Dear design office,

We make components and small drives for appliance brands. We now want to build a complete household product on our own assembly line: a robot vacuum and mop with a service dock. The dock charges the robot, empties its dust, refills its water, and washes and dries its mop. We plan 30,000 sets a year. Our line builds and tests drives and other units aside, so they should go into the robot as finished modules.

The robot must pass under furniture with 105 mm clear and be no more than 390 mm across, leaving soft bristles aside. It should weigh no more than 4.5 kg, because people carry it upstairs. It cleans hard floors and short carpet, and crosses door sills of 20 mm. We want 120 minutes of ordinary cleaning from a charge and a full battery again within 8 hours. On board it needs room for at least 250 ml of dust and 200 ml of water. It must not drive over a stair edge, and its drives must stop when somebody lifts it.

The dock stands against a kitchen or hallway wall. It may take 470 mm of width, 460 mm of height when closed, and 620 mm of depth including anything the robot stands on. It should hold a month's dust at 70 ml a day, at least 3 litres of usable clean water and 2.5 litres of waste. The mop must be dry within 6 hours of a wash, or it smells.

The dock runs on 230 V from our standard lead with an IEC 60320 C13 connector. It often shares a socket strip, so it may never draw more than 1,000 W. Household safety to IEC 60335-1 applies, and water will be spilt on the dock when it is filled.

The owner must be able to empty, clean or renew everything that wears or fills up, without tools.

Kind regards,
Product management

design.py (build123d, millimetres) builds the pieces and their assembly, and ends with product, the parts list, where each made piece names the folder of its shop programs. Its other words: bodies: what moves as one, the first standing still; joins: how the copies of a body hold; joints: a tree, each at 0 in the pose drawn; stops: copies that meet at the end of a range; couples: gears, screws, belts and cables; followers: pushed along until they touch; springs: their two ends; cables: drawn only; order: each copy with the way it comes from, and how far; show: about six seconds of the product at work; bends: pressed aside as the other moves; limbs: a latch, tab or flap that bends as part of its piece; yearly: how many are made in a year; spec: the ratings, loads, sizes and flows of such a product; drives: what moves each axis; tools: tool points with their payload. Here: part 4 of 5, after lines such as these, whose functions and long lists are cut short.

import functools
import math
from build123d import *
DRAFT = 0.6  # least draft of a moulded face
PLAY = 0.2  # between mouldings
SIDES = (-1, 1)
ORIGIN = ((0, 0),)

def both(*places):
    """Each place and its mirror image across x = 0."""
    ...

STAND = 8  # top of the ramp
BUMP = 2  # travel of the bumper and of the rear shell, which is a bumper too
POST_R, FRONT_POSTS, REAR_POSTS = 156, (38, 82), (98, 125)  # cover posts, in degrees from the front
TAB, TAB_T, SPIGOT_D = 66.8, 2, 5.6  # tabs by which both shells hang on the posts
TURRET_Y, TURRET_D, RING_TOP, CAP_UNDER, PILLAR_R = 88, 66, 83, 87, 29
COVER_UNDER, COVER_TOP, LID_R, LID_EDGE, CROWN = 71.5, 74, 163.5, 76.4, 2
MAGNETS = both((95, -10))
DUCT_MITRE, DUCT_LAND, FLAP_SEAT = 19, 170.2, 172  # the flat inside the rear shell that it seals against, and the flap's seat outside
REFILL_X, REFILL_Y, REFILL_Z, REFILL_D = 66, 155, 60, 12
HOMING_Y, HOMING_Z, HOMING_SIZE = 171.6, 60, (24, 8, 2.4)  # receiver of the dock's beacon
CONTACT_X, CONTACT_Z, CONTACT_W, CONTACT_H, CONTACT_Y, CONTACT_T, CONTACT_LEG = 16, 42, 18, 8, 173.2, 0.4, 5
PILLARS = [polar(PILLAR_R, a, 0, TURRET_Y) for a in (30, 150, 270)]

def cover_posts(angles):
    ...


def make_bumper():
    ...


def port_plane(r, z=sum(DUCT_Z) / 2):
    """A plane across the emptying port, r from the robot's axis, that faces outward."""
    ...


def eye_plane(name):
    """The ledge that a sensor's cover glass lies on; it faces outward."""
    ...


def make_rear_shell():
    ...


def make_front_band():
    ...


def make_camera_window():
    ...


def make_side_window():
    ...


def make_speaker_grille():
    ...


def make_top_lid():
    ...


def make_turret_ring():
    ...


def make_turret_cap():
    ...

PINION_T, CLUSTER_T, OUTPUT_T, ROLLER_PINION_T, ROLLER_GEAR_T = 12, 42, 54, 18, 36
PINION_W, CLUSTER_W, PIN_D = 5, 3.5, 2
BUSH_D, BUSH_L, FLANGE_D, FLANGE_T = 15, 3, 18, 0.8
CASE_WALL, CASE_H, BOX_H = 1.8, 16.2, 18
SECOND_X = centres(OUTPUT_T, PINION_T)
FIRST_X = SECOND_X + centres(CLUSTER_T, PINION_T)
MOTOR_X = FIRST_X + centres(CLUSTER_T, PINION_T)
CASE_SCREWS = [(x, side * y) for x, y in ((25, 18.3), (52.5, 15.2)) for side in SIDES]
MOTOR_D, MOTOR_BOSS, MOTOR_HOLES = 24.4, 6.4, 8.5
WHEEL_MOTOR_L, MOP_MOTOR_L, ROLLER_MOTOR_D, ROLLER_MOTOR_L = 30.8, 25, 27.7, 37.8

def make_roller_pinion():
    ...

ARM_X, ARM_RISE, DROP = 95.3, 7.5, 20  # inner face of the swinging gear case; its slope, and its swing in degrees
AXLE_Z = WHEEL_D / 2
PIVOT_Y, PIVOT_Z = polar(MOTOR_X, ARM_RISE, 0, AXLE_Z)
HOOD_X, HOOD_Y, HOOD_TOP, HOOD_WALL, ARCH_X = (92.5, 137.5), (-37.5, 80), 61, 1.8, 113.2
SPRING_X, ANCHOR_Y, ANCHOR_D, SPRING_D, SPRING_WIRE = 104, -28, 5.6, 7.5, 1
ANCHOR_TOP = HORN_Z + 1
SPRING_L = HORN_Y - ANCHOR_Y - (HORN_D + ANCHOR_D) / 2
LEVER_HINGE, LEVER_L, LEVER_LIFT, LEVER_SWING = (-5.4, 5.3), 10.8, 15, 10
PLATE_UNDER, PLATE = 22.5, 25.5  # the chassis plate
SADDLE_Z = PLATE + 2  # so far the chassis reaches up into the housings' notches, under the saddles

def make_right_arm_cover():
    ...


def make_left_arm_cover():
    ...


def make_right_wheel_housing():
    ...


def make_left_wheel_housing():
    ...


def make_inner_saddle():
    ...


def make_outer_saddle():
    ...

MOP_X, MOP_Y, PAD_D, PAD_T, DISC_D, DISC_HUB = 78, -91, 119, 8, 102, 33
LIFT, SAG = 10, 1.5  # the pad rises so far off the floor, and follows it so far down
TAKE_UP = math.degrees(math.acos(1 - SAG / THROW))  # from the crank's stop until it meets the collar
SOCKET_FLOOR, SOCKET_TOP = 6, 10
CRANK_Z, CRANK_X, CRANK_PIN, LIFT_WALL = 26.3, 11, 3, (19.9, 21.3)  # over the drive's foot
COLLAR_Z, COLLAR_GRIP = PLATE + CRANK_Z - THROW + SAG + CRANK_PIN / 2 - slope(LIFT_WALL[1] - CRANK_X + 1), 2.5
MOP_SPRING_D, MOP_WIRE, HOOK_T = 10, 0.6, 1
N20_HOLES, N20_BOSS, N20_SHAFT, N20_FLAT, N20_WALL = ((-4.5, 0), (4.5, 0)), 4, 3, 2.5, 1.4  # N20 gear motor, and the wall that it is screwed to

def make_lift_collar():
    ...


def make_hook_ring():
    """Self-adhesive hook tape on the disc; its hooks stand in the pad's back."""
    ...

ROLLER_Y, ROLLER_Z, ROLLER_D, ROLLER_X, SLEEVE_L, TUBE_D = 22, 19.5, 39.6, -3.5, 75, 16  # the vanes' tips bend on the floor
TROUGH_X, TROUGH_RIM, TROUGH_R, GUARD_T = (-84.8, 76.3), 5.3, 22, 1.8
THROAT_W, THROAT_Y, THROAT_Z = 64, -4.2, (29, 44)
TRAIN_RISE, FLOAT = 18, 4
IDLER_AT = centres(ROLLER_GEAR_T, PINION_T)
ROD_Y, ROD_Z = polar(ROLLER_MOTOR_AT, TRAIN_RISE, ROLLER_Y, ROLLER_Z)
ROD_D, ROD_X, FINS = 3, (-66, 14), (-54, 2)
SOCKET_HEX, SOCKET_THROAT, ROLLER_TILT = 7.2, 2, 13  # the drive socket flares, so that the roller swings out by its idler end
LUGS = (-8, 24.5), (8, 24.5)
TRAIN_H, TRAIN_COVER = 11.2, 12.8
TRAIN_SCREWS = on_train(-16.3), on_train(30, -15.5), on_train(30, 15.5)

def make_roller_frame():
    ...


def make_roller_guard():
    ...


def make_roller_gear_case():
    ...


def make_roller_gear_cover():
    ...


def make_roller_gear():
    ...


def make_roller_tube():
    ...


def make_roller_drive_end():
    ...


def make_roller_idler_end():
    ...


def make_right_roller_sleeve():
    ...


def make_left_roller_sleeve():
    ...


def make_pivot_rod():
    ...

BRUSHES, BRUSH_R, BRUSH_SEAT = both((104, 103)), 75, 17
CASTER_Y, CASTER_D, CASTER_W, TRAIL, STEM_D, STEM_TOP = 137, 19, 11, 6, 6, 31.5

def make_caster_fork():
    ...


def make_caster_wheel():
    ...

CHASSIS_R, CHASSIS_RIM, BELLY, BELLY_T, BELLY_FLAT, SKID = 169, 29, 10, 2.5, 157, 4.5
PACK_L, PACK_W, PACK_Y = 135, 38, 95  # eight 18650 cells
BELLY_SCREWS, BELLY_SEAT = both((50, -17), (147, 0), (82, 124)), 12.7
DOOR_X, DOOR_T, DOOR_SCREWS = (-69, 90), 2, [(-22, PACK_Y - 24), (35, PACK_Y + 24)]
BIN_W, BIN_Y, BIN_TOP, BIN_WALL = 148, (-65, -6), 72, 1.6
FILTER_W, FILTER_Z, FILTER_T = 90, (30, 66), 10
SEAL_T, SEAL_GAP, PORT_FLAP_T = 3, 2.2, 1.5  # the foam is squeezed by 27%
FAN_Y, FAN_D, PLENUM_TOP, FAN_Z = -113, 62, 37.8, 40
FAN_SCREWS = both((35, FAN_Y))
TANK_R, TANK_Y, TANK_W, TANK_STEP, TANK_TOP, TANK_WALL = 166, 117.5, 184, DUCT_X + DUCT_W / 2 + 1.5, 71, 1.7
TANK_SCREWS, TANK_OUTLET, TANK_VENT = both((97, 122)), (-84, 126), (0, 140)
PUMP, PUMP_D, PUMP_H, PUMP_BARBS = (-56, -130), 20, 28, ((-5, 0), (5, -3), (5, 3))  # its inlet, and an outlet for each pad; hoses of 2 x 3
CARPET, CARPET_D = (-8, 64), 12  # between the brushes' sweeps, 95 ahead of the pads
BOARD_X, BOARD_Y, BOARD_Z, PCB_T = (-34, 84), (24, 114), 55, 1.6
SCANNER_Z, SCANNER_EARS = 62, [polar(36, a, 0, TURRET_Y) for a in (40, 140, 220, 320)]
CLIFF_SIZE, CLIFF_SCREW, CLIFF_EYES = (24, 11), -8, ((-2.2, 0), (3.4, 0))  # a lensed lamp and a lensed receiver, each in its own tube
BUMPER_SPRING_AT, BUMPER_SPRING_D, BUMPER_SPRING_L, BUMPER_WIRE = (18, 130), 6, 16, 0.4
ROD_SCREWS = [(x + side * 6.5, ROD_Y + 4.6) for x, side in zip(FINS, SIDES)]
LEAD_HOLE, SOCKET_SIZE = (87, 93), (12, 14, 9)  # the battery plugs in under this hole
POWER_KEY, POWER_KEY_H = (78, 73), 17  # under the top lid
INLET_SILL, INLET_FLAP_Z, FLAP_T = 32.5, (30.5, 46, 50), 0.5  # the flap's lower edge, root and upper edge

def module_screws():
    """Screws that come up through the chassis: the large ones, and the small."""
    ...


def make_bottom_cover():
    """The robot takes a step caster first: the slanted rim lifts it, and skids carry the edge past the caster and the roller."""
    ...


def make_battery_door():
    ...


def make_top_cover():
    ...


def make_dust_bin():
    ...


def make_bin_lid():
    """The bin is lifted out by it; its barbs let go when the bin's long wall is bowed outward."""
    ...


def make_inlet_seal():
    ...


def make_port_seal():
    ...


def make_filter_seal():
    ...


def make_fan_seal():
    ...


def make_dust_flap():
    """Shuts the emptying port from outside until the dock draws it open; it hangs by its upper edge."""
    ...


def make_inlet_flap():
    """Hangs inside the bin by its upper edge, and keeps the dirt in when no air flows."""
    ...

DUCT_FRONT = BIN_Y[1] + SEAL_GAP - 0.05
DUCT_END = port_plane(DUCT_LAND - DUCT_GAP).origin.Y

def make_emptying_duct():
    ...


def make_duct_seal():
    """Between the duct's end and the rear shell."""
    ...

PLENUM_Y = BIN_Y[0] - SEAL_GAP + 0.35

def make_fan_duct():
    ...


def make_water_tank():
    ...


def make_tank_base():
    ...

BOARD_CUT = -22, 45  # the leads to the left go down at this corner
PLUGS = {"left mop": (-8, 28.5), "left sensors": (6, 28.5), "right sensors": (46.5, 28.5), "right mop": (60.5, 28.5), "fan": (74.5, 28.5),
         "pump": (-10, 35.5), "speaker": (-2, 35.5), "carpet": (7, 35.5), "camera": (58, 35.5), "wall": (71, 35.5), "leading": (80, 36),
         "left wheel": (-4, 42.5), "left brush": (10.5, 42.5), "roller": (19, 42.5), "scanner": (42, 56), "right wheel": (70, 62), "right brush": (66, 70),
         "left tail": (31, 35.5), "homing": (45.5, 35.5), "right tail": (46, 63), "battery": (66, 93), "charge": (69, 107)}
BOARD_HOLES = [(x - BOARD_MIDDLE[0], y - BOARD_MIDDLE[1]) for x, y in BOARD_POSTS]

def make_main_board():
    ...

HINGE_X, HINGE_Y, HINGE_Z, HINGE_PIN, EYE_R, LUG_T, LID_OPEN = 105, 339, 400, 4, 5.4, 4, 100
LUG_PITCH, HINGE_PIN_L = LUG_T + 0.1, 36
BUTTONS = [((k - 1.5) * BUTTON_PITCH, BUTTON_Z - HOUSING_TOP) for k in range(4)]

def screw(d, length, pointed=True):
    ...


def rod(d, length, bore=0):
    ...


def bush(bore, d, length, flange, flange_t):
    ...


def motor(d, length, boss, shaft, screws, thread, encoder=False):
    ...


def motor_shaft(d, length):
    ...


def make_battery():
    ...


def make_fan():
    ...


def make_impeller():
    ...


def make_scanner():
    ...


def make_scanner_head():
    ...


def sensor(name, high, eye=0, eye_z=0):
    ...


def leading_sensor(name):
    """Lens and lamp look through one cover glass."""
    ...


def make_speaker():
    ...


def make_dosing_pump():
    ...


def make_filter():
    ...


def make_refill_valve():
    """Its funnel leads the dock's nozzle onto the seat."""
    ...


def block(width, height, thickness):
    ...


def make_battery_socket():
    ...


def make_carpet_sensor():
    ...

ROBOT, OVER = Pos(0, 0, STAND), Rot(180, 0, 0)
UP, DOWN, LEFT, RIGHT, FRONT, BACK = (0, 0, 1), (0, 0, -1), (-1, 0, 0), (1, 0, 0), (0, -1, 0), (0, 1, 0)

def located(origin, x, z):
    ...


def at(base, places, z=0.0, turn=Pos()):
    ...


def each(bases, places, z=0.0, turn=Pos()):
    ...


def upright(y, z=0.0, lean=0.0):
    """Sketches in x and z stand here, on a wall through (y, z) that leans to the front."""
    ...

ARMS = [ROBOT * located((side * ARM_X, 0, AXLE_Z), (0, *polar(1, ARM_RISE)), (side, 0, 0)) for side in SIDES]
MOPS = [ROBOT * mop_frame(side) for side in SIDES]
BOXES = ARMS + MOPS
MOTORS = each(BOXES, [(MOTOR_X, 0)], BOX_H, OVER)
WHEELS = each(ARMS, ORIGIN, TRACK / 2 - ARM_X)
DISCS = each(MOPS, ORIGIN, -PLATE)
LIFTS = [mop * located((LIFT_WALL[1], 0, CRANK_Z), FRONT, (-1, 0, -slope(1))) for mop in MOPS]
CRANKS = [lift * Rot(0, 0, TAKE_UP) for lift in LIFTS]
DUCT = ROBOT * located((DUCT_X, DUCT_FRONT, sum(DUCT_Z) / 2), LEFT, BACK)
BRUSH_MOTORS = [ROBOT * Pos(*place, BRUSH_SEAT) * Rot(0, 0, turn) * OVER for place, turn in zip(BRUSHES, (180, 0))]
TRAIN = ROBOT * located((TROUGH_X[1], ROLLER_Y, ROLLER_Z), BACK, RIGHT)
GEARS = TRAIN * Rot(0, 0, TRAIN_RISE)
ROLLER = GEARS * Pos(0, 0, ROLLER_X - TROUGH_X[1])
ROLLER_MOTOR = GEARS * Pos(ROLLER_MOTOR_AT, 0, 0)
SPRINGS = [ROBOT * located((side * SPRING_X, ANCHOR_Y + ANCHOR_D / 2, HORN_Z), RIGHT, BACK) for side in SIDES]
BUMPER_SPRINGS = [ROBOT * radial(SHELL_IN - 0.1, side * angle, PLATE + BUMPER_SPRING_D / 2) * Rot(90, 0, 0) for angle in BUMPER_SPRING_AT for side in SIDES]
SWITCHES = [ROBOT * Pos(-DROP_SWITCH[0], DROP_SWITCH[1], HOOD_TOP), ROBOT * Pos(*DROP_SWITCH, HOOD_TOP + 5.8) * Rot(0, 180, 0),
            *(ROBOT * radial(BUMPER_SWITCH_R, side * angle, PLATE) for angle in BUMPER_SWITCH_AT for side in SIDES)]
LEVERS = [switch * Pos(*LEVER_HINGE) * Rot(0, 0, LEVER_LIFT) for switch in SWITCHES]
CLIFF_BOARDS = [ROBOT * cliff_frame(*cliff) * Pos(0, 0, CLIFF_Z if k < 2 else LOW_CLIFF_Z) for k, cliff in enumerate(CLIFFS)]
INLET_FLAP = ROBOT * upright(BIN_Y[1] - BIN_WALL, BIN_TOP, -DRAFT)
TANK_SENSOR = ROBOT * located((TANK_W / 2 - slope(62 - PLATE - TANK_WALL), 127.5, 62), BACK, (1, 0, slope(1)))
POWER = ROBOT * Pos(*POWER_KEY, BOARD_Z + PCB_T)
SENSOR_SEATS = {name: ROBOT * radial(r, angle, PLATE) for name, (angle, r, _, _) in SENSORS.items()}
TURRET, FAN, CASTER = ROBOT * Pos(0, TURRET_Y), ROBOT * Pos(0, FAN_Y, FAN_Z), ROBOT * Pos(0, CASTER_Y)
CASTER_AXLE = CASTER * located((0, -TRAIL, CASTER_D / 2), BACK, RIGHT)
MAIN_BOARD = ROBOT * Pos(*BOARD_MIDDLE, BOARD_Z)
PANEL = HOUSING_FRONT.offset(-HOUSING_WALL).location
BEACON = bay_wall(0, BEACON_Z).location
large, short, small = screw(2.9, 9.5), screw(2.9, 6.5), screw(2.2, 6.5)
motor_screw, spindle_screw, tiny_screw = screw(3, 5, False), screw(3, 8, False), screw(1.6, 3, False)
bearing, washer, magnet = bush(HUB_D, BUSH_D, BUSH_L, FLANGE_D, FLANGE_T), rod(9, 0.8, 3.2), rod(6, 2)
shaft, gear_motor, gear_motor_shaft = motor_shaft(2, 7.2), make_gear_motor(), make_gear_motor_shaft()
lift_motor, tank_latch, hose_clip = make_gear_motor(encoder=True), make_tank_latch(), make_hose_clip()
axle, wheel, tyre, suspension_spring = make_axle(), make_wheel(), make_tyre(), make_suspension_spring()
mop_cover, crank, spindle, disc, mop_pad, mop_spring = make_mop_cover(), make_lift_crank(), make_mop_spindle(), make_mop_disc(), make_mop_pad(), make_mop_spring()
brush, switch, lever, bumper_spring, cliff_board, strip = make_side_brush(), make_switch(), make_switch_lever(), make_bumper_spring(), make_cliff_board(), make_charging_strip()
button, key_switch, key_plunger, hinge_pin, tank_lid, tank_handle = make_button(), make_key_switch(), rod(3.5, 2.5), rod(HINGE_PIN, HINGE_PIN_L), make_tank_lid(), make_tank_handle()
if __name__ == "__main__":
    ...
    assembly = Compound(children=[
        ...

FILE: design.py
        *[place * motor_screw for place in each(MOTORS, [(0, side * MOTOR_HOLES) for side in SIDES], CASE_WALL)],  # Motor screw
        *[place * small for place in each(BOXES, CASE_SCREWS, BOX_H)],  # Case screw
        ARMS[0] * make_left_arm_cover(),  # Left arm cover-1
        ARMS[1] * make_right_arm_cover(),  # Right arm cover-1
        *[arm * axle for arm in ARMS],  # Axle
        *[place * wheel for place in WHEELS],  # Wheel
        *[place * tyre for place in WHEELS],  # Tyre
        ROBOT * make_left_wheel_housing(),  # Left wheel housing-1
        ROBOT * make_right_wheel_housing(),  # Right wheel housing-1
        *[place * make_inner_saddle() for place in at(ROBOT, both((HOOD_X[0] + HOOD_WALL / 2, PIVOT_Y)), SADDLE_Z)],  # Inner saddle
        *[place * make_outer_saddle() for place in at(ROBOT, both((HOOD_X[1] - HOOD_WALL / 2, PIVOT_Y)), SADDLE_Z)],  # Outer saddle
        *[place * large for place in at(ROBOT, module_screws()[0], PLATE_UNDER, OVER)],  # Module screw
        *[place * suspension_spring for place in SPRINGS],  # Suspension spring
        *[place * rod(7, 0.5, 3.2) for place in at(ROBOT, both((SPRING_X, ANCHOR_Y)), ANCHOR_TOP)],  # Anchor washer
        *[place * short for place in at(ROBOT, both((SPRING_X, ANCHOR_Y)), ANCHOR_TOP + 0.5)],  # Anchor screw
        *[place * switch for place in SWITCHES],  # Switch
        *[place * lever for place in LEVERS],  # Switch lever
        *[mop * mop_cover for mop in MOPS],  # Mop cover
        *[place * screw(2.2, 9.5) for place in at(ROBOT, module_screws()[1], PLATE_UNDER, OVER)],  # Chassis screw
        *[place * lift_motor for place in LIFTS],  # Lift motor
        *[place * gear_motor_shaft for place in CRANKS],  # Lift motor shaft
        *[place * crank for place in each(CRANKS, ORIGIN, LIFT_WALL[1] - CRANK_X)],  # Lift crank
        *[place * spindle for place in each(DISCS, ORIGIN, SOCKET_FLOOR)],  # Mop spindle
        *[place * make_lift_collar() for place in each(DISCS, ORIGIN, COLLAR_Z)],  # Lift collar
        *[place * spindle_screw for place in each(DISCS, ORIGIN, COLLAR_Z + COLLAR_GRIP + 1.5)],  # Collar screw
        *[place * mop_spring for place in each(DISCS, ORIGIN, SOCKET_TOP)],  # Mop spring
        *[place * disc for place in DISCS],  # Mop disc
        *[place * spindle_screw for place in each(DISCS, ORIGIN, SOCKET_FLOOR - 1.6, OVER)],  # Disc screw
        *[place * mop_pad for place in DISCS],  # Mop pad
        *[place * make_hook_ring() for place in each(DISCS, ORIGIN, PAD_T - HOOK_T)],  # Hook ring
        *[place * gear_motor for place in BRUSH_MOTORS],  # Brush motor
        *[place * gear_motor_shaft for place in BRUSH_MOTORS],  # Brush motor shaft
        *[place * tiny_screw for place in each(LIFTS + BRUSH_MOTORS, N20_HOLES, N20_WALL)],  # Gear motor screw
        *[ROBOT * Pos(*place) * Rot(0, 0, turn) * brush for place, turn in zip(BRUSHES, (0, 180))],  # Side brush
        ROBOT * make_roller_frame(),  # Roller frame-1
        ROBOT * make_roller_guard(),  # Roller guard-1
        TRAIN * make_roller_gear_case(),  # Roller gear case-1
        TRAIN * make_roller_gear_cover(),  # Roller gear cover-1
        *[place * small for place in at(TRAIN, LUGS, CASE_WALL) + at(TRAIN, TRAIN_SCREWS, TRAIN_COVER)],  # Roller case screw
        TRAIN * Pos(0, 0, CASE_WALL + FLANGE_T) * OVER * bearing,  # Roller bush-1
        GEARS * make_roller_gear(),  # Roller gear-1
        GEARS * Pos(IDLER_AT, 0, 0) * rod(PIN_D, 12),  # Roller gear pin-1
        ROLLER_MOTOR * motor(ROLLER_MOTOR_D, ROLLER_MOTOR_L, 10, 2.3, 8, 2.5),  # Roller motor-1
        *[place * screw(2.5, 5, False) for place in at(ROLLER_MOTOR, [(0, -8), (0, 8)], CASE_WALL)],  # Roller motor screw
        ROLLER_MOTOR * motor_shaft(2.3, 10.9),  # Roller motor shaft-1
        ROLLER_MOTOR * Pos(0, 0, 10.9) * OVER * make_roller_pinion(),  # Roller pinion-1
        ROLLER * make_roller_tube(),  # Roller tube-1
        ROLLER * make_left_roller_sleeve(),  # Left roller sleeve-1
        ROLLER * make_right_roller_sleeve(),  # Right roller sleeve-1
        ROLLER * Pos(0, 0, SLEEVE_L) * make_roller_drive_end(),  # Roller drive end-1
        ROLLER * OVER * Pos(0, 0, SLEEVE_L) * make_roller_idler_end(),  # Roller idler end-1
        ROLLER * OVER * Pos(0, 0, SLEEVE_L + 2.6) * bush(6, 10, 6, 14, 2),  # Idler bush-1
        ROBOT * located((ROD_X[0], ROD_Y, ROD_Z), BACK, RIGHT) * make_pivot_rod(),  # Pivot rod-1
        *[place * washer for place in at(ROBOT, ROD_SCREWS, ROD_Z + ROD_D / 2) + at(CASTER, ORIGIN, STEM_TOP + PLAY)],  # Washer
        *[place * short for place in at(ROBOT, ROD_SCREWS, ROD_Z + ROD_D / 2 + 0.8) + at(CASTER, ORIGIN, STEM_TOP + PLAY + 0.8)],  # Washer screw
        CASTER * make_caster_fork(),  # Caster fork-1
        CASTER_AXLE * make_caster_wheel(),  # Caster wheel-1
        CASTER_AXLE * Pos(0, 0, -8) * rod(3, 16),  # Caster pin-1
        ROBOT * make_fan_duct(),  # Fan duct-1
        ROBOT * Pos(0, FAN_Y, PLENUM_TOP) * make_fan_seal(),  # Fan seal-1
        FAN * make_fan(),  # Suction fan-1
        FAN * make_impeller(),  # Impeller-1
        *[place * small for place in at(ROBOT, FAN_SCREWS, FAN_Z + 2)],  # Fan screw
        ROBOT * upright(PLENUM_Y + 0.2, PLATE, DRAFT) * Pos(0, 0, -SEAL_T) * make_filter_seal(),  # Filter seal-1
        ROBOT * upright(THROAT_Y - 0.3, TROUGH_RIM, -DRAFT) * make_inlet_seal(),  # Inlet seal-1
        ROBOT * upright(DUCT_FRONT) * make_port_seal(),  # Port seal-1
        DUCT * make_emptying_duct(),  # Emptying duct-1
        DUCT * Pos(0, 0, DUCT_END - DUCT_FRONT) * Rot(0, DUCT_MITRE, 0) * make_duct_seal(),  # Duct seal-1
        ROBOT * make_dust_bin(),  # Dust bin-1
        ROBOT * make_bin_lid(),  # Bin lid-1
        ROBOT * Pos(0, BIN_Y[0] + BIN_WALL + 0.5 + FILTER_T / 2, FILTER_Z[0]) * make_filter(),  # Filter-1
        INLET_FLAP * make_inlet_flap(),  # Inlet flap-1
        ROBOT * port_plane(FLAP_SEAT).location * make_dust_flap(),  # Dust flap-1
        ROBOT * make_water_tank(),  # Water tank-1
        ROBOT * make_tank_base(),  # Tank base-1
        ROBOT * located((REFILL_X, REFILL_Y, REFILL_Z), RIGHT, FRONT) * make_refill_valve(),  # Refill valve-1
        TANK_SENSOR * block(10, 14, 2),  # Tank sensor-1
        ROBOT * Pos(*TANK_VENT, TANK_TOP) * rod(10, 0.3, 1),  # Tank vent-1
        ROBOT * Pos(*PUMP, PLATE) * make_dosing_pump(),  # Dosing pump-1
        ROBOT * Pos(0, PACK_Y, BELLY + DOOR_T) * make_battery(),  # Battery-1
        ROBOT * Pos(*LEAD_HOLE, PLATE_UNDER) * make_battery_socket(),  # Battery socket-1
        MAIN_BOARD * make_main_board(),  # Main board-1
        POWER * key_switch,  # Power key-1
        POWER * Pos(0, 0, 2.5) * rod(3.5, POWER_KEY_H - 2.5),  # Power plunger-1
        *[place * cliff_board for place in CLIFF_BOARDS],  # Cliff board
        *[place * small for place in at(MAIN_BOARD, BOARD_HOLES, PCB_T) + each(CLIFF_BOARDS[:2], [(CLIFF_SCREW, 0)], PCB_T) + each(CLIFF_BOARDS[2:], [(CLIFF_SCREW, 0)], 0, OVER)],  # Board screw
        SENSOR_SEATS["camera"] * sensor("camera", 26, 8, 18.5),  # Camera-1
        SENSOR_SEATS["wall"] * sensor("wall", 27, 7, 21),  # Wall sensor-1
        SENSOR_SEATS["speaker"] * make_speaker(),  # Speaker-1
        ROBOT * Pos(*CARPET, PLATE) * make_carpet_sensor(),  # Carpet sensor-1
        *[place * bumper_spring for place in BUMPER_SPRINGS],  # Bumper spring
        ROBOT * make_bumper(),  # Bumper-1
        ROBOT * make_front_band(),  # Front band-1
        ROBOT * make_camera_window(),  # Camera window-1
        ROBOT * make_side_window(),  # Side window-1
        ROBOT * make_speaker_grille(),  # Speaker grille-1
        ROBOT * make_rear_shell(),  # Rear shell-1
        ROBOT * located((0, HOMING_Y, HOMING_Z), RIGHT, BACK) * block(*HOMING_SIZE),  # Homing receiver-1
        ROBOT * eye_plane("camera").location * leading_sensor("camera"),  # Leading camera-1
        ROBOT * eye_plane("edge").location * leading_sensor("edge"),  # Edge sensor-1
        *[ROBOT * located((x, CONTACT_Y, z), RIGHT, BACK) * strip for x, z in both((CONTACT_X, CONTACT_Z))],  # Charging strip
        ROBOT * make_bottom_cover(),  # Bottom cover-1
        *[place * large for place in at(ROBOT, BELLY_SCREWS, BELLY_SEAT, OVER)],  # Belly screw
        ROBOT * make_battery_door(),  # Battery door-1
        *[place * large for place in at(ROBOT, DOOR_SCREWS, BELLY_SEAT, OVER)],  # Door screw
        ROBOT * make_top_cover(),  # Top cover-1
        *[place * large for place in at(ROBOT, cover_posts(FRONT_POSTS + REAR_POSTS), TAB + TAB_T + PLAY + 2)],  # Cover screw
        TURRET * Pos(0, 0, SCANNER_Z) * make_scanner(),  # Scanner-1
        TURRET * Pos(0, 0, SCANNER_Z) * make_scanner_head(),  # Scanner head-1
        *[place * small for place in at(ROBOT, SCANNER_EARS, SCANNER_Z, OVER)],  # Scanner screw
        TURRET * Pos(0, 0, COVER_TOP) * make_turret_ring(),  # Turret ring-1
        TURRET * Pos(0, 0, CAP_UNDER) * make_turret_cap(),  # Turret cap-1
        *[place * screw(2.2, 16) for place in at(ROBOT, PILLARS, COVER_UNDER, OVER)],  # Turret screw
        ROBOT * make_top_lid(),  # Top lid-1
        *[place * magnet for place in at(ROBOT, MAGNETS, COVER_TOP - 2) + at(ROBOT, MAGNETS, COVER_TOP)],  # Magnet
    ])


# ---- The product

def point(place, x=0.0, y=0.0, z=0.0):
    return [round(v, 3) for v in (place * Pos(x, y, z)).position]


def way(place, x=0, y=0, z=1):
    return [round(v, 5) for v in (place * Pos(x, y, z)).position - place.position]


def nos(name, *numbers):
    return [f"{name}-{n}" for n in numbers]


def run(name, last, first=1):
    return nos(name, *range(first, last + 1))


def share(name, k, count):
    """The copies that belong to the k-th of several like groups."""
    return run(name, k * count, (k - 1) * count + 1)


def one(*names):
    return [f"{name}-1" for name in names]


def tapped(d, pitch, depth, places):
    return [{"male": False, "d": d, "pitch": pitch, "from": [x, y, 0], "to": [x, y, -depth]} for x, y in places]


def unit(name, grams, finish="black plastic", material="ABS", **more):
    return {"bought": name, "grams": grams, "finish": finish, "material": material, **more}


def two_part(fixed, moving, name, grams, finish="zinc steel", material="mild steel S235", **more):
    return {fixed: unit(name, grams[0], finish, material, **more), moving: unit(name, grams[1], finish, material)}


WHITE, BLACK, GREY, DARK, SMOKE = "#f4f4f6 plastic", "#161618 plastic", "#8d9094 plastic", "#34363a plastic", "#0b0c0e plastic"
MADE = {
    ("PC-ABS", WHITE): ["Top lid", "Turret cap", "Bumper", "Rear shell"],
    ("PC-ABS", BLACK): ["Chassis", "Bottom cover", "Battery door", "Top cover", "Dock lid", "Exhaust cover"],
    ("PBT-GF30", BLACK): ["Left wheel housing", "Right wheel housing", "Inner saddle", "Outer saddle"],
    ("PBT-GF30", GREY): ["Gear case", "Left arm cover", "Right arm cover", "Mop cover", "Roller gear case", "Roller gear cover"],
    ("PA6-GF30", DARK): ["Roller frame", "Roller guard", "Wheel", "Caster fork"],
    ("ABS", "#d4d5d8 plastic"): ["Mop disc"],
    ("ABS", BLACK): ["Turret ring", "Fan duct", "Emptying duct", "Roller tube", "Ramp", "Wash tray", "Drying duct"],
    ("ABS V0", BLACK): ["Bay frame", "Deck"],
    ("ABS", DARK): ["Speaker grille"],
    ("ABS", GREY): ["Bin lid", "Water tank", "Tank base", "Bag chamber", "Chamber hood", "Dust riser", "Splash baffle", "Bag collar"],
    ("ABS", "#e9e7e4 plastic"): ["Pull tab"],
    ("ABS", "chrome"): ["Button"],
    ("PC", SMOKE): ["Front band", "Camera window", "Side window", "Dark panel", "Homing window"],
    ("PC", "clear"): ["Clear housing", "Dust bin", "Clean tank", "Dirty tank", "Tank lid", "Tank handle", "Tank latch", "Chamber pane", "Waste riser"],
    ("acetal (POM)", WHITE): ["Pinion", "Roller pinion", "Cluster gear", "Wheel gear", "Mop gear", "Roller gear", "Lift crank", "Lift collar"],
    ("PA6", DARK): ["Caster wheel", "Roller drive end", "Roller idler end"],
    ("TPE", DARK): ["Tyre", "Side brush", "Dust spout"],
    ("TPE", "clear"): ["Tank plug"],
    ("TPE", "#d9702a plastic"): ["Left roller sleeve", "Right roller sleeve"],
    ("rubber EPDM", DARK): ["Dust flap", "Inlet flap"],
    ("foam", DARK): ["Inlet seal", "Port seal", "Filter seal", "Fan seal", "Duct seal", "Blower seal", "Blower cushion", "Spout seal", "Chamber seal", "Hood seal"],
    ("foam", "#d8d8da plastic"): ["Tank seal"],
    ("fabric", "#eeeeee fabric"): ["Hook ring"],
    ("felt", "#eeeeee felt"): ["Mop pad", "Exhaust filter", "Motor filter"],
    ("fabric", "#ecebe8 fabric"): ["Dust bag", "Bag end"],
    ("stainless steel 303", "stainless steel 304"): ["Axle", "Mop spindle"],
    ("stainless steel 304", "stainless steel 304"): ["Pivot rod", "Suspension spring", "Mop spring", "Bumper spring"],
    ("phosphor bronze", "nickel"): ["Charging strip"],
    ("FR4", "green plastic"): ["Main board", "Cliff board", "Dock board", "Button board", "Beacon board"],
}
SCREWS = {
    "TAPPING 2.9x9.5": ["Unit screw", "Dock board screw", "Deck screw", "Housing screw", "Module screw", "Belly screw", "Door screw", "Cover screw"],
    "TAPPING 2.9x6.5": ["Anchor screw", "Washer screw"], "TAPPING 2.2x9.5": ["Chassis screw"], "TAPPING 2.9x13": ["Chamber screw"], "TAPPING 2.2x16": ["Turret screw"],
    "TAPPING 2.2x6.5": ["Beacon screw", "Key screw", "Case screw", "Roller case screw", "Fan screw", "Board screw", "Scanner screw"],
    "ISO7045 M3x8": ["Disc screw", "Collar screw"], "ISO7045 M3x5": ["Motor screw"],  # all machine screws are set with thread lock
    "ISO7045 M2.5x5": ["Roller motor screw"], "ISO7045 M1.6x3": ["Gear motor screw"],
    "ISO7089 M3": ["Anchor washer"], "MAGNET 6x2": ["Magnet"], "FOOT 12x2": ["Foot"],
}
MOTOR_THREADS = tapped(3, 0.5, 4, [(0, side * MOTOR_HOLES) for side in SIDES])
BRONZE = "bronze", "sintered bronze"
BOUGHT = {
    **two_part("Wheel motor", "Wheel motor shaft", "brushed DC motor 370, 14.4 V, 5600 rpm, 8 mN m, 0.5 A, with knurled shaft and Hall encoder", (56, 0.3), threads=MOTOR_THREADS),
    **two_part("Mop motor", "Mop motor shaft", "brushed DC motor 24.4 x 25, 14.4 V, 11000 rpm, 4 mN m, 0.5 A, with knurled shaft", (44, 0.3), threads=MOTOR_THREADS),
    **two_part("Roller motor", "Roller motor shaft", "brushed DC motor 385, 14.4 V, 9500 rpm, 9 mN m, 0.9 A, with knurled shaft", (70, 0.5), threads=tapped(2.5, 0.45, 4, [(0, -8), (0, 8)])),
    **two_part("Lift motor", "Lift motor shaft", "gear motor N20, 14.4 V, 30 rpm, 0.1 N m, 0.1 A, with Hall encoder", (9.5, 0.6), threads=tapped(1.6, 0.35, 2, N20_HOLES)),
    **two_part("Brush motor", "Brush motor shaft", "gear motor N20, 14.4 V, 200 rpm, 15 mN m, 0.1 A", (9.5, 0.6), threads=tapped(1.6, 0.35, 2, N20_HOLES)),
    **two_part("Suction fan", "Impeller", "brushless motor 14.4 V 50 W, 64000 rpm, with driver and suction impeller, 20 kPa", (160, 12), BLACK, "PBT-GF30"),
    **two_part("Scanner", "Scanner head", "laser scanner 5 V 1.5 W, 360 degrees, with its motor and belt", (115, 65), BLACK, "ABS"),
    **two_part("Switch", "Switch lever", "lever microswitch 12.8 x 5.8, 30 V 0.1 A, sprung, 0.3 N, trips after 1 mm", (0.7, 0.1), BLACK, "PBT-GF30"),
    **two_part("Key switch", "Key plunger", "tactile key switch 6 x 6, 12 V 50 mA, sprung, 1.6 N", (0.2, 0.05), BLACK, "PA6"),
    **two_part("Power key", "Power plunger", "tactile key switch 6 x 6 x 17, 24 V 50 mA, sprung, 1.6 N", (0.2, 0.15), BLACK, "PA6"),
    **{name: unit("flanged sintered bush 12 x 15 x 3", 1.7, *BRONZE) for name in ("Case bush", "Cover bush", "Roller bush")},
    **{name: unit(f"steel pin {d} x {length}, knurled at one end", round(0.0062 * d * d * length, 2), "steel", "steel C45")
       for name, d, length in (("Gear pin", PIN_D, BOX_H), ("Roller gear pin", PIN_D, 12), ("Caster pin", 3, 16), ("Hinge pin", HINGE_PIN, HINGE_PIN_L))},
    "Idler bush": unit("flanged sintered bush 6 x 10 x 6", 3, *BRONZE),
    "Washer": unit("plain washer ISO 7093, 3.2 x 9 x 0.8", 0.4, "zinc steel", "mild steel S235"),
    "Battery": unit("lithium-ion pack 14.4 V 5200 mAh, 4S2P 18650, with protection and thermistor", 400, "#2b5fb0 plastic"),
    "Filter": unit("pleated filter H11, 90 x 36 x 10", 9, WHITE, "PP"),
    "Dosing pump": unit("peristaltic dosing pump 5 V 0.6 W, two outlets, for hose 2 x 3", 22),
    "Battery socket": unit("battery socket, 3 poles, 10 A, keyed and latching, with the pack's plug", 2, WHITE, "PA6"),
    "Refill valve": unit("check valve 12 mm with funnel, spring closed", 1, GREY), "Tank vent": unit("self-adhesive vent membrane 10 mm, on a polyester ring, passes air only", 0.02, WHITE, "PET"),
    "Camera": unit("obstacle camera module 5 V 0.5 W with infrared lamps", 8),
    "Wall sensor": unit("time-of-flight distance sensor module 3.3 V 0.06 W", 4),
    "Leading camera": unit("obstacle camera module 5 V 0.5 W, I2C, with infrared lamp and self-adhesive cover glass", 1.5, SMOKE, "PC"),
    "Edge sensor": unit("time-of-flight distance sensor module 3.3 V 0.06 W, I2C, second address, with self-adhesive cover glass", 0.6, SMOKE, "PC"),
    "Carpet sensor": unit("ultrasonic carpet sensor 5 V 0.05 W, 300 kHz", 3),
    "Homing receiver": unit("twin infrared homing receiver 3.3 V 0.01 W, 38 kHz", 1, SMOKE, "PC"),
    "Tank sensor": unit("self-adhesive capacitive level sensor 3.3 V 0.01 W", 0.5),
    "Level sensor": unit("capacitive level sensor 5 V 0.03 W, reads through a tank's wall, potted", 6),
    "Tray probe": unit("snap-in level probe 3.3 V with three stainless electrodes, swivelling", 2, DARK, "acetal (POM)"),
    "Speaker": unit("loudspeaker 28 mm, 8 ohm, 1 W", 6),
    "Water pump": unit("diaphragm water pump 24 V 6 W, 0.2 l/min, clamp nuts for hose 4 x 6", 75),
    "Air pump": unit("diaphragm vacuum pump 24 V 8 W, 3 l/min, relieved at 10 kPa, clamp nuts for hose 6 x 8", 90),
    "Water heater": unit("flow heater 230 V 500 W with thermostat, thermal fuse, earth stud, sealed leads, insulating foot and clamp nuts for hose 4 x 6", 95, "aluminium", "aluminium A380"),
    "Water valve": unit("twin solenoid water valve, one inlet, both outlets normally closed, 24 V 3 W, clamp nuts for hose 4 x 6", 60, WHITE, "acetal (POM)"),
    "Dryer": unit("drying blower 24 V 3 W with PTC heater 230 V 60 W, thermostat and thermal fuse", 70, material="PBT-GF30"),
    "Emptying fan": unit("vacuum motor 230 V 800 W, 15 kPa, with thermal protector, double insulated", 850, "zinc steel", "mild steel S235"),
    "Power supply": unit("open frame power supply 230 V to 24 V, 2.5 A, 60 W", 90, "green plastic", "FR4"),
    "Mains inlet": unit("IEC appliance inlet C14, 10 A, with fuse, snap-in", 14, material="PA6"),
    "Charging pin": unit("spring-loaded charging pin, 3 A, stroke 4, in a snap-in sleeve", 2.5, "gold", "brass C360"),
    "Refill nozzle": unit("snap-in water nozzle with barb and clip for hose 4 x 6, and a sprung tip that gives 3 mm each way", 1.2, GREY, "acetal (POM)"),
    "Outlet valve": unit("tank outlet valve with strainer and level float, shut when lifted", 16, "#5fb2e6 plastic"),
    "Valve seat": unit("tank valve seat with funnel, lip seal, and barb and clip for hose 4 x 6", 3, GREY),
    "Float valve": unit("float shut-off valve of the air intake", 4, GREY),
    "Tray elbow": unit("swivelling snap-in elbow with barb and clip for hose 4 x 6", 1.5, DARK, "acetal (POM)"),
    "Drain elbow": unit("swivelling snap-in elbow with barb and clip for hose 6 x 8", 1.5, DARK, "acetal (POM)"),
    "Riser elbow": unit("elbow for tube 7, with barb and clip for hose 6 x 8", 1.2, GREY),
    "Return bend": unit("rubber return bend 180 degrees, 24.6 x 28.6", 18, DARK, "rubber EPDM"),
    "Hose clip": unit("spring band hose clip 28", 3.5, "zinc steel", "spring steel"),
    "Air hose": unit("silicone hose 6 x 8", 5, "#d8d8da plastic", "silicone"),
    "Dust hose": unit("vacuum hose 24.6 x 28.6", 28, DARK, "TPE"),
    "Clean water": unit("clean water", 3300, "#3f9fdc plastic", "water", prop=True),
    "Dirty water": unit("dirty water", 2200, "#6b5228 plastic", "water", prop=True),
}

HANDS = list(enumerate(("left", "right"), 1))
DRIVES = list(enumerate(("left wheel", "right wheel", "left mop", "right mop"), 1))
BOX_COVERS = one("Left arm cover", "Right arm cover") + run("Mop cover", 2)
BOX_MOTORS = run("Wheel motor", 2) + run("Mop motor", 2)
BOX_SHAFTS = run("Wheel motor shaft", 2) + run("Mop motor shaft", 2)
BOX_GEARS = run("Wheel gear", 2) + run("Mop gear", 2)
HOODS = one("Left wheel housing", "Right wheel housing")
LEVER_NAMES = "left drop lever", "right drop lever", "left bumper lever", "right bumper lever", "left shell lever", "right shell lever"
DRIVE_OUT = 380  # until the robot is clear of the ramp
RAISED = 180 - TAKE_UP  # the crank stands at dead centre, and holds the pad up without current


def box_parts(k):
    return [*(f"{name}-{k}" for name in ("Gear case", "Case bush", "Cover bush")), BOX_COVERS[k - 1], BOX_MOTORS[k - 1], *share("Gear pin", k, 2), *share("Motor screw", k, 2), *share("Case screw", k, 4)]


bodies = {
    "dock": one("Bay frame"),
    "dock lid": one("Dock lid") + run("Hinge pin", 2),
    "robot": [*one("Chassis", "Pivot rod", "Fan duct", "Fan seal", "Suction fan", "Filter seal", "Port seal", "Duct seal", "Emptying duct", "Dust bin", "Bin lid", "Filter", "Inlet flap", "Water tank",
                   "Tank base", "Refill valve", "Tank vent", "Tank sensor", "Dosing pump", "Battery", "Battery socket", "Battery door",
                   "Main board", "Power key", "Camera", "Wall sensor", "Speaker", "Carpet sensor", "Bottom cover", "Top cover",
                   "Scanner", "Turret ring", "Turret cap", "Top lid"), *HOODS, *box_parts(3), *box_parts(4),
              *(copy for name, count in {"Module screw": 8, "Chassis screw": 8, "Suspension spring": 2, "Anchor screw": 2, "Switch": 6, "Lift motor": 2, "Brush motor": 2, "Gear motor screw": 8,
                                         "Washer": 2, "Washer screw": 2, "Fan screw": 2, "Cliff board": 6, "Board screw": 10, "Bumper spring": 4, "Belly screw": 6,
                                         "Anchor washer": 2, "Inner saddle": 2, "Outer saddle": 2, "Door screw": 2, "Cover screw": 8, "Scanner screw": 4, "Turret screw": 3, "Magnet": 4}.items() for copy in run(name, count))],
    "bumper": one("Bumper", "Front band", "Camera window", "Side window", "Speaker grille"),
    "rear shell": one("Rear shell", "Dust flap", "Homing receiver", "Leading camera", "Edge sensor") + run("Charging strip", 2), "power key": one("Power plunger"),
    "roller float": [*one("Roller frame", "Roller guard", "Roller gear case", "Roller gear cover", "Roller bush", "Roller gear pin", "Roller motor", "Idler bush", "Inlet seal"),
                     *run("Roller case screw", 5), *run("Roller motor screw", 2)],
    "roller": one("Roller gear", "Roller tube", "Left roller sleeve", "Right roller sleeve", "Roller drive end", "Roller idler end"),
    "roller idler": ["Cluster gear-9"], "roller motor": one("Roller motor shaft", "Roller pinion"),
    "caster swivel": [*one("Caster fork", "Caster pin"), "Washer-3", "Washer screw-3"], "caster wheel": one("Caster wheel"),
    "fan": one("Impeller"), "scanner": one("Scanner head"),
}
joins = [["Ramp-1", "Bay frame-1", "press"],  # the pegs only locate it; the dock's weight on its tongues keeps it on
         ["Wash tray-1", "Ramp-1", "rests"], ["Drying duct-1", "Wash tray-1", "rests"], ["Mains inlet-1", "Bay frame-1", "snap"], ["Blower cushion-1", "Emptying fan-1", "glue"],
         ["Blower seal-1", "Emptying fan-1", "glue"], ["Dust hose-1", "Dust spout-1", "press"], ["Dust hose-1", "Dust riser-1", "press"], ["Dust riser-1", "Bag chamber-1", "glue"],
         *([copy, "Dust hose-1", "clamp"] for copy in run("Hose clip", 2)), ["Spout seal-1", "Dust spout-1", "glue"], ["Dark panel-1", "Clear housing-1", "glue"],
         *([copy, "Bay frame-1", "snap"] for copy in run("Charging pin", 2) + one("Refill nozzle", "Tray elbow", "Drain elbow", "Tray probe")),
         ["Chamber pane-1", "Bag chamber-1", "weld"], *([copy, "Bag chamber-1", "glue"] for copy in run("Level sensor", 2) + one("Motor filter")),
         ["Bag collar-1", "Bag chamber-1", "rests"], ["Pull tab-1", "Bag collar-1", "weld"], ["Dust bag-1", "Bag collar-1", "glue"],
         *(join for copy in run("Bag end", 2) for join in ([copy, "Dust bag-1", "sew"], [copy, "Bag collar-1", "glue"])),
         ["Return bend-1", "Dust riser-1", "press"], ["Return bend-1", "Bag collar-1", "press"], ["Hood seal-1", "Chamber hood-1", "glue"], ["Hood seal-1", "Bag chamber-1", "rests"],
         ["Outlet valve-1", "Clean tank-1", "glue"], ["Splash baffle-1", "Dirty tank-1", "rests"], ["Float valve-1", "Tank lid-2", "glue"], ["Riser elbow-1", "Waste riser-1", "glue"],
         ["Clean water-1", "Clean tank-1", "rests"], ["Dirty water-1", "Dirty tank-1", "rests"],
         *([copy, "Bay frame-1", "glue"] for copy in run("Foot", 4) + one("Homing window")),
         ["Exhaust filter-1", "Exhaust cover-1", "glue"], ["Exhaust cover-1", "Bay frame-1", "snap"],
         ["Dust spout-1", "Bay frame-1", "press"], *([copy, "Dock lid-1", "press"] for copy in run("Hinge pin", 2)),
         ["Air hose-1", "Clear housing-1", "press"], *([copy, "Clear housing-1", "glue"] for copy in one("Valve seat", "Waste riser")),
         *([copy, "Button board-1", "solder"] for copy in run("Key switch", 4)),
         *(join for k, tank in enumerate(one("Clean tank", "Dirty tank"), 1) for join in ([tank, "Clear housing-1", "rests"],
                                                                                          [f"Tank handle-{k}", f"Tank lid-{k}", "weld"], [f"Tank plug-{k}", f"Tank lid-{k}", "press"])),
         ["Tank lid-1", "Clean tank-1", "weld"], ["Tank seal-1", "Tank lid-2", "glue"], *([copy, "Tank lid-2", "snap"] for copy in run("Tank latch", 4)),
         *([copy, shell, "glue"] for shell, *copies in (bodies["bumper"], bodies["rear shell"]) for copy in copies), ["Power key-1", "Main board-1", "solder"],
         *([copy, "Chassis-1", "glue"] for copy in one("Camera", "Wall sensor", "Speaker", "Carpet sensor", "Dosing pump", "Emptying duct", "Battery socket")),
         *([f"Switch-{k}", holder, "glue"] for k, holder in enumerate(HOODS + 4 * one("Chassis"), 1)),
         *(join for k in (1, 2) for join in ([f"Magnet-{k}", "Top cover-1", "glue"], [f"Magnet-{k + 2}", "Top lid-1", "glue"], [f"Magnet-{k + 2}", f"Magnet-{k}", "magnet"])),
         ["Fan seal-1", "Fan duct-1", "glue"], ["Filter seal-1", "Fan duct-1", "glue"], ["Inlet seal-1", "Roller frame-1", "glue"], ["Port seal-1", "Emptying duct-1", "glue"],
         ["Dust bin-1", "Chassis-1", "rests"], ["Inlet flap-1", "Dust bin-1", "glue"], ["Bin lid-1", "Dust bin-1", "snap"], ["Duct seal-1", "Emptying duct-1", "glue"],
         ["Water tank-1", "Tank base-1", "weld"], ["Refill valve-1", "Water tank-1", "glue"], ["Tank vent-1", "Water tank-1", "glue"], ["Tank sensor-1", "Water tank-1", "glue"],

         ["Roller guard-1", "Roller frame-1", "snap"],
         ["Roller bush-1", "Roller gear case-1", "press"], ["Roller gear pin-1", "Roller gear case-1", "press"], ["Roller pinion-1", "Roller motor shaft-1", "press"],
         *([copy, "Roller tube-1", "press" if "sleeve" in copy else "glue"] for copy in bodies["roller"][2:]), ["Caster pin-1", "Caster fork-1", "press"]]


def hinge(name, on, place, **more):
    return {"name": name, "type": "hinge", "on": on, "moves": name, "at": point(place), "axis": way(place), **more}


def slide(name, on, place, axis, travel, **more):
    return {"name": name, "type": "slide", "on": on, "moves": name, "at": point(place), "axis": list(axis), "range": [0, travel], **more}


def across(y, z, x=0, axis=RIGHT):
    return located((x, y, z), BACK, axis)


def drive(joint, by, rated, peak, rpm):
    return {"joint": joint, "by": by, "rated": rated, "peak": peak, "speed": 6 * rpm}


def mesh(follows, leads, teeth, mate, *between):
    return {"follows": follows, "drive": leads, "ratio": -mate / teeth, "between": list(between)}


def spring(copy, place, length, *ends):
    return {"copy": copy, "from": [ends[0], point(place)], "to": [ends[1], point(place, z=length)]}


OFF_THE_DOCK = {"after": {"robot": DRIVE_OUT}, "lifted": True}
joints = [hinge("dock lid", "dock", across(HINGE_Y, HINGE_Z, axis=LEFT), range=[0, LID_OPEN], holds_by="hand"),
          slide("robot", "dock", ROBOT, FRONT, DRIVE_OUT, lifts_off=True, comes_out=True),
          slide("bumper", "robot", ROBOT * Pos(0, -POST_R, TAB), BACK, BUMP), slide("rear shell", "robot", ROBOT * Pos(0, POST_R, TAB), FRONT, BUMP),
          slide("power key", "robot", POWER * Pos(0, 0, 3), DOWN, 0.25, holds_by="hand"),
          hinge("roller float", "robot", ROBOT * across(ROD_Y, ROD_Z, axis=LEFT), range=[0, FLOAT], holds_by="load"),
          hinge("roller", "roller float", ROLLER), hinge("roller idler", "roller float", GEARS * Pos(IDLER_AT, 0, 6)), hinge("roller motor", "roller float", ROLLER_MOTOR),
          hinge("caster swivel", "robot", CASTER * Pos(0, 0, PLATE), after=OFF_THE_DOCK["after"]), hinge("caster wheel", "caster swivel", CASTER_AXLE),
          hinge("fan", "robot", FAN * Pos(0, 0, 18)), hinge("scanner", "robot", TURRET * Pos(0, 0, SCANNER_Z + 5))]
stops = [{"joint": "dock lid", "at": 0, "between": one("Dock lid", "Clear housing")}, {"joint": "dock lid", "at": LID_OPEN, "between": one("Dock lid", "Clear housing")},
         {"joint": "robot", "at": 0, "between": one("Charging strip", "Charging pin")},
         *({"joint": shell, "at": end, "between": [bodies[shell][0], "Chassis-1"]} for shell in ("bumper", "rear shell") for end in (0, BUMP)),
         {"joint": "roller float", "at": 0, "between": one("Roller gear case", "Chassis")}, {"joint": "roller float", "at": FLOAT, "between": one("Roller guard", "Bottom cover")}]
couples = [mesh("roller idler", "roller", PINION_T, ROLLER_GEAR_T, "Cluster gear-9", "Roller gear-1"),
           mesh("roller motor", "roller idler", ROLLER_PINION_T, CLUSTER_T, "Roller pinion-1", "Cluster gear-9")]
drives = [drive("roller", one("Roller motor", "Roller motor shaft"), 0.05, 0.22, 1200), drive("fan", one("Suction fan", "Impeller"), 0.006, 0.012, 64000),
          drive("scanner", one("Scanner", "Scanner head"), 0.003, 0.008, 300)]
followers, springs = [], []

for k, hand in HANDS:
    arm, wheel_, mop, lift, crank_, brush_ = (f"{hand} {name}" for name in ("arm", "wheel", "mop", "mop lift", "lift crank", "side brush"))
    mine = lambda *names: [f"{name}-{k}" for name in names]
    bodies |= {arm: box_parts(k), wheel_: mine("Wheel gear", "Axle", "Wheel", "Tyre"), mop: mine("Mop gear", "Mop spring"),
               lift: mine("Mop spindle", "Lift collar", "Collar screw", "Mop disc", "Disc screw", "Hook ring", "Mop pad"), crank_: mine("Lift motor shaft", "Lift crank"), brush_: mine("Brush motor shaft", "Side brush")}
    joints += [hinge(arm, "robot", ROBOT * across(PIVOT_Y, PIVOT_Z, SIDES[k - 1] * SPRING_X), range=[0, DROP], **OFF_THE_DOCK),
               hinge(wheel_, arm, across(0, STAND + AXLE_Z, SIDES[k - 1] * SPRING_X)), hinge(mop, "robot", MOPS[k - 1]),
               slide(lift, mop, MOPS[k - 1], UP, LIFT, range=[-SAG, LIFT]), hinge(crank_, "robot", LIFTS[k - 1], range=[-TAKE_UP, RAISED]), hinge(brush_, "robot", BRUSH_MOTORS[k - 1])]
    joins += [[*mine("Axle", "Wheel gear"), "press"], [*mine("Wheel", "Axle"), "press"], [*mine("Tyre", "Wheel"), "press"],
              [*mine("Hook ring", "Mop disc"), "glue"], [*mine("Mop pad", "Hook ring"), "glue"],  # the pad hangs in the hooks and peels off
              [*mine("Lift crank", "Lift motor shaft"), "press"], [*mine("Side brush", "Brush motor shaft"), "press"],
              *([copy, HOODS[k - 1], "weld"] for copy in mine("Inner saddle", "Outer saddle"))]
    stops += [{"joint": arm, "at": 0, "between": [f"Gear case-{k}", HOODS[k - 1]]}, {"joint": arm, "at": DROP, "between": [BOX_COVERS[k - 1], HOODS[k - 1]]},
              {"joint": crank_, "at": -TAKE_UP, "between": mine("Lift crank", "Mop cover")}]
    followers.append({"joint": lift, "between": mine("Lift collar", "Lift crank"), "toward": -1})
    springs += [spring(f"Suspension spring-{k}", SPRINGS[k - 1], SPRING_L, "robot", arm), spring(f"Bumper spring-{k}", BUMPER_SPRINGS[k - 1], BUMPER_SPRING_L, "bumper", "robot"),
                spring(f"Bumper spring-{k + 2}", BUMPER_SPRINGS[k + 1], BUMPER_SPRING_L, "rear shell", "robot"),
                spring(f"Mop spring-{k}", DISCS[k - 1] * Pos(0, 0, SOCKET_TOP), PLATE - SOCKET_TOP, lift, mop)]
    drives += [drive(wheel_, mine("Wheel motor", "Wheel motor shaft"), 0.3, 0.9, 85), drive(mop, mine("Mop motor", "Mop motor shaft"), 0.15, 0.5, 170),
               drive(crank_, mine("Lift motor", "Lift motor shaft"), 0.1, 0.15, 30), drive(brush_, mine("Brush motor", "Brush motor shaft"), 0.015, 0.06, 200)]

for (k, name), box in zip(DRIVES, BOXES):
    carrier = name.replace("wheel", "arm") if k < 3 else "robot"
    (first, second), side = share("Cluster gear", k, 2), -1 if k == 1 else 1
    bodies |= {f"{name} first gear": [first], f"{name} second gear": [second], f"{name} motor": [f"Pinion-{k}", BOX_SHAFTS[k - 1]]}
    joints += [hinge(f"{name} {stage}", carrier, box * Pos(x, 0, CASE_H / 2) * Rot(90 - 90 * side, 0, 0)) for stage, x in (("second gear", SECOND_X), ("first gear", FIRST_X), ("motor", MOTOR_X))]
    couples += [mesh(f"{name} second gear", name, PINION_T, OUTPUT_T, second, BOX_GEARS[k - 1]), mesh(f"{name} first gear", f"{name} second gear", PINION_T, CLUSTER_T, first, second),
                mesh(f"{name} motor", f"{name} first gear", PINION_T, CLUSTER_T, f"Pinion-{k}", first)]
    joins += [[f"Pinion-{k}", BOX_SHAFTS[k - 1], "press"], [f"Cover bush-{k}", BOX_COVERS[k - 1], "press"], *([copy, f"Gear case-{k}", "press"] for copy in [f"Case bush-{k}", *share("Gear pin", k, 2)])]

for k, (name, place, pressed_by) in enumerate(zip(LEVER_NAMES, LEVERS, BOX_COVERS[:2] + 2 * one("Bumper") + 2 * one("Rear shell")), 1):
    bodies[name] = [f"Switch lever-{k}"]
    joints.append(hinge(name, "robot", place * Pos(0, 0, 2.9), range=[-LEVER_SWING, 0]))
    followers.append({"joint": name, "between": [f"Switch lever-{k}", pressed_by], "toward": 1})

for k, place in enumerate(BUTTONS, 1):
    bodies[f"button {k}"] = [f"Button-{k}", f"Key plunger-{k}"]
    joints.append(slide(f"button {k}", "dock", PANEL * Pos(*place), way(PANEL, z=-1), 0.25, holds_by="hand"))

limbs = [{"name": "inlet flap", "of": "Inlet flap-1", "box": [[-THROAT_W, 0, -1], [THROAT_W, INLET_FLAP_Z[1], 2]], "at": point(INLET_FLAP, 0, INLET_FLAP_Z[1], FLAP_T), "axis": list(LEFT), "range": [0, 75]}]


def put(copies, side=UP, travel=30, **more):
    return {"put": [copies] if isinstance(copies, str) else copies, "from": list(side), "travel": travel, **more}


def group(name, first, *steps):
    return {"group": name, "steps": [{"put": first}, *steps]}


def gearbox_steps(k):
    top, under, (first, second) = way(BOXES[k - 1]), way(BOXES[k - 1], z=-1), share("Cluster gear", k, 2)
    lift = [put(nos("Lift motor", k - 2) + nos("Lift motor shaft", k - 2), way(BOXES[k - 1], 1, 0, 0), 40), put(share("Gear motor screw", k - 2, 2), way(BOXES[k - 1], -1, 0, 0), 10),
            put(f"Lift crank-{k - 2}", way(BOXES[k - 1], -1, 0, 0), 12)] if k > 2 else []
    cover = group(f"cover {k}", [BOX_COVERS[k - 1]], put(f"Cover bush-{k}", under), *lift, put([BOX_MOTORS[k - 1], BOX_SHAFTS[k - 1]], top, 45),
                  put(share("Motor screw", k, 2), under), put(f"Pinion-{k}", under))
    return [cover, group(f"gearbox {k}", [f"Gear case-{k}"], put([f"Case bush-{k}", *share("Gear pin", k, 2)], top), put(BOX_GEARS[k - 1], top), put(second, top), put(first, top),
                         put(f"@cover {k}", top), put(share("Case screw", k, 4), top, 45),
                         *([put(f"Axle-{k}", top, 40), put(f"Wheel-{k}", top), put(f"Tyre-{k}", top)] if k < 3 else [put(f"Mop spindle-{k - 2}", under, 60), put(f"Lift collar-{k - 2}", top), put(f"Collar screw-{k - 2}", top)]))]


order = [
    # the dock, from its floor up
    {"put": one("Bay frame")}, put(run("Foot", 4), DOWN, 5),
    put(one("Water pump", "Air pump", "Water heater", "Water valve", "Dryer", "Power supply", "Dock board"), UP, 130), put(run("Unit screw", 10) + run("Dock board screw", 8), UP, 130),
    put("Mains inlet-1", BACK, 40),
    group("exhaust", one("Exhaust cover"), put("Exhaust filter-1", FRONT)), put("@exhaust", BACK),
    put(run("Charging pin", 2) + one("Tray elbow", "Drain elbow", "Tray probe", "Refill nozzle", "Dust spout"), FRONT, 30), put("Spout seal-1", FRONT),
    group("dust hose", one("Dust hose"), put("Hose clip-1", FRONT), put(one("Dust riser")), put("Hose clip-2", UP, 250)), put("@dust hose", BACK, 12, path=[[0, 9.3, 0], [0, 0, 100]]),
    group("beacon", one("Homing window"), put("Beacon board-1", way(BEACON, z=-1)), put(run("Beacon screw", 2), way(BEACON, z=-1))), put("@beacon", FRONT),
    group("emptying fan", one("Emptying fan"), put("Blower cushion-1", DOWN), put("Blower seal-1")), put("@emptying fan", UP, 130),
    put("Deck-1", UP, 230), put(run("Deck screw", 4), UP, 40),
    group("panel", one("Dark panel"), put(run("Button", 4), way(PANEL, z=-1)),
          group("keys", one("Button board"), *(put([f"Key switch-{k}", f"Key plunger-{k}"], way(PANEL)) for k in range(1, 5))),
          put("@keys", way(PANEL, z=-1)), put(run("Key screw", 2), way(PANEL, z=-1))),
    group("housing", one("Clear housing"), put("Valve seat-1", DOWN), put("@panel", BACK, 40), put(one("Air hose", "Waste riser"), UP, 260), put("Riser elbow-1", DOWN)),
    put("@housing", UP, 210), put(run("Housing screw", 2), UP, 260), put("Chamber seal-1", UP, 260),
    group("chamber", one("Bag chamber"), put("Chamber pane-1", FRONT), put("Motor filter-1", UP, 200), put("Level sensor-1", LEFT), put("Level sensor-2", RIGHT)),
    put("@chamber", UP, 300), put(run("Chamber screw", 5), UP, 260),
    group("fleece", one("Dust bag"), put("Bag end-1", FRONT), put("Bag end-2", BACK)),
    group("bag", one("Bag collar"), put("@fleece", DOWN), put("Pull tab-1", FRONT)), put("@bag", UP, 230), put("Return bend-1", UP, 80),
    group("hood", one("Chamber hood"), put("Hood seal-1", DOWN)), put("@hood", UP, 70),
    group("tank lid", ["Tank lid-2"], put(one("Tank seal", "Float valve"), DOWN), put(["Tank handle-2", "Tank plug-2"])),
    group("clean tank", one("Clean tank"), put("Outlet valve-1", UP, 210), put("Clean water-1", UP, 200), put("Tank lid-1"), put(one("Tank handle", "Tank plug"))),
    group("dirty tank", one("Dirty tank"), put("Dirty water-1", UP, 200), put("Splash baffle-1", UP, 60), put("@tank lid", UP, 60), put(run("Tank latch", 2), LEFT), put(run("Tank latch", 4, 3), RIGHT)),
    put("@clean tank", UP, 270), put("@dirty tank", UP, 270), put("Dock lid-1"), put("Hinge pin-1", LEFT, 45), put("Hinge pin-2", RIGHT, 45),
    group("ramp", one("Ramp"), put("Wash tray-1"), put("Drying duct-1")), put("@ramp", DOWN),
    # the robot's modules
    *(step for k, _ in DRIVES for step in gearbox_steps(k)),
    *(group(f"wheel module {k}", [HOODS[k - 1]], put(f"@gearbox {k}", DOWN, 60), put([f"Inner saddle-{k}", f"Outer saddle-{k}"], DOWN),
            put(f"Suspension spring-{k}"), put(f"Anchor washer-{k}"), put(f"Anchor screw-{k}"), put([f"Switch-{k}", f"Switch lever-{k}"], UP, 50)) for k in (1, 2)),
    group("roller", one("Roller tube"), put("Left roller sleeve-1", LEFT, 80), put("Right roller sleeve-1", RIGHT, 80), put("Roller drive end-1", RIGHT),
          put("Roller idler end-1", LEFT), put("Idler bush-1", LEFT)),
    group("roller drive", one("Roller gear case"), put(one("Roller bush", "Roller gear pin"), RIGHT), put(one("Roller motor", "Roller motor shaft"), LEFT),
          put(run("Roller motor screw", 2), RIGHT), put("Roller gear-1", RIGHT), put("Cluster gear-9", RIGHT), put("Roller pinion-1", RIGHT), put("Roller gear cover-1", RIGHT),
          put(run("Roller case screw", 5, 3), RIGHT)),
    group("roller module", one("Roller frame"), put("Inlet seal-1", FRONT), put("@roller drive", RIGHT, 60), put(run("Roller case screw", 2), RIGHT),
          put("Pivot rod-1", LEFT, 90)),
    group("caster", one("Caster fork"), put("Caster wheel-1", DOWN), put("Caster pin-1", RIGHT)),
    group("fan", one("Fan duct"), put("Filter seal-1", BACK), put("Fan seal-1"), put(one("Suction fan", "Impeller")), put(run("Fan screw", 2), UP, 40)),
    group("tank", one("Tank base"), put("Water tank-1"), put("Refill valve-1", BACK), put("Tank vent-1"), put("Tank sensor-1", RIGHT)),
    group("duct", one("Emptying duct"), put("Port seal-1", FRONT), put("Duct seal-1", BACK)),
    group("bin", one("Dust bin"), put("Filter-1", UP, 50), put("Inlet flap-1", FRONT, 10, path=[[0, -5, 0], [0, 0, 50]]), put("Bin lid-1", UP, 50)),
    group("main board", one("Main board"), put(one("Power key", "Power plunger"))),
    group("bumper", one("Bumper"), put("Front band-1", FRONT), put("Camera window-1", FRONT), put("Side window-1", RIGHT), put("Speaker grille-1", LEFT)),
    group("rear shell", one("Rear shell"), put(run("Charging strip", 2) + one("Dust flap", "Homing receiver", "Leading camera"), BACK), put("Edge sensor-1", RIGHT)),
    group("top cover", one("Top cover"), put(run("Magnet", 2)), put("Turret ring-1"), put("Turret cap-1"), put(run("Turret screw", 3), DOWN),
          put(one("Scanner", "Scanner head"), DOWN, 40), put(run("Scanner screw", 4), DOWN)),
    group("top lid", one("Top lid"), put(run("Magnet", 4, 3), DOWN)),
    # the robot, on its chassis
    group("robot", one("Chassis"), put("Battery socket-1", DOWN), put("@caster", DOWN), put("Washer-3"), put("Washer screw-3"),
          *(put([f"Brush motor-{k}", f"Brush motor shaft-{k}"], UP, 50) for k in (1, 2)), put(run("Gear motor screw", 8, 5), DOWN),
          put(run("Cliff board", 6, 3), DOWN), put(run("Board screw", 10, 7), DOWN),
          put(run("Cliff board", 2) + one("Camera", "Wall sensor", "Speaker", "Carpet sensor", "Dosing pump"), UP, 50), put(run("Board screw", 6, 5), UP, 50),
          put("@roller module", UP, 70), put(run("Washer", 2), UP, 40), put(run("Washer screw", 2), UP, 40),
          # one hand holds each module on its pilots while the other drives its screws
          *(step for k in (1, 2) for step in (put(f"@wheel module {k}", UP, 80), put(nos("Module screw", k, k + 2, k + 4), DOWN),
                                              put(f"@gearbox {k + 2}", UP, 80), put(share("Chassis screw", k, 3), DOWN))),
          put("@fan", UP, 60), put(run("Chassis screw", 8, 7), DOWN), put("@tank", UP, 60), put(run("Module screw", 8, 7), DOWN),
          *(put([f"Switch-{k}", f"Switch lever-{k}"], UP, 50) for k in range(3, 7)), put("@duct"), put("@main board"), put(run("Board screw", 4)),
          put(run("Bumper spring", 4), UP, 50), put("@bumper", UP, 60), put("@rear shell", UP, 60, path=[[0, 0, 2.5], [0, 40, 0]]), put("@top cover"), put(run("Cover screw", 8)),
          put("Bottom cover-1", DOWN), put(run("Belly screw", 6), DOWN), put("Battery-1", DOWN, 60), put("Battery door-1", DOWN), put(run("Door screw", 2), DOWN),
          # the roller goes in as its owner changes it: tilted into the socket, swung up, and shut in by the guard
          put("@roller", DOWN, 50, turn={"at": point(TRAIN, z=SOCKET_THROAT + 0.4), "axis": list(FRONT), "angle": ROLLER_TILT},
              path=[[round(-6.5 * math.cos(math.radians(ROLLER_TILT)), 3), 0, round(-6.5 * math.sin(math.radians(ROLLER_TILT)), 3)], [0, 0, -50]]),
          put("Roller guard-1", DOWN),
          put(run("Side brush", 2) + run("Mop spring", 2), DOWN), put(run("Mop disc", 2), DOWN), put(run("Disc screw", 2) + run("Hook ring", 2), DOWN), put(run("Mop pad", 2), DOWN),
          put("@bin", UP, 60), put("@top lid")),
    put("@robot", FRONT, DRIVE_OUT),
]


def lead(corners, d=2.4, finish="black rubber", on="robot", to=None, bend=3.2):
    """A cable or hose along straight runs, with a radius of so many diameters at each corner."""
    corners = [Vector(*corner) + Vector(0, 0, STAND * (on == "robot")) for corner in corners]
    runs = [(b - a).normalized() for a, b in zip(corners, corners[1:])]
    stations = [(corners[0], runs[0])]
    for corner, came, goes in zip(corners[1:], runs, runs[1:]):
        back = bend * d * math.tan(math.radians(came.get_angle(goes)) / 2)
        stations += [(corner - came * back, came), (corner + goes * back, goes)]
    through = [[on, [round(v, 2) for v in place], [round(v, 3) for v in heading]] for place, heading in stations + [(corners[-1], runs[-1])]]
    through[-1][0] = to or on
    return {"d": d, "finish": finish, "through": through}


HIGH, LOW = (66.5, 69), (49.5, 46.8)  # the two layers of the looms, under the top cover and under the emptying duct


def rise(plug, pin=0, z=HIGH[0]):
    x, y = PLUGS[plug]
    return [(x + pin, y, BOARD_Z + PCB_T), (x + pin, y, z)]


def land(x, y, z, high=HIGH[0]):
    return [(x, y, high), (x, y, z)]


def to_lane(side, plug, pin, k):
    """From a plug to the k-th place in the lane beside the bin; on the left it dives under the emptying duct."""
    row, layer = divmod(k, 2)
    x, y, drop = side * (78 + 2.4 * row), 26.5 + 2.6 * row, BOARD_CUT[0] - 7 + 3 * layer
    way_there = [(drop, y, HIGH[layer]), (drop, y, LOW[layer]), (x, y, LOW[layer])] if side < 0 else [(x, 12, HIGH[layer])]
    return rise(plug, pin, HIGH[layer]) + way_there


def forward(side, plug, pin, k, y=-80):
    corners = to_lane(side, plug, pin, k)
    x, _, z = corners[-1]
    return corners + [(x, 10, z), (x, -20, HIGH[k % 2])] * (side < 0) + [(x, y, HIGH[k % 2])]
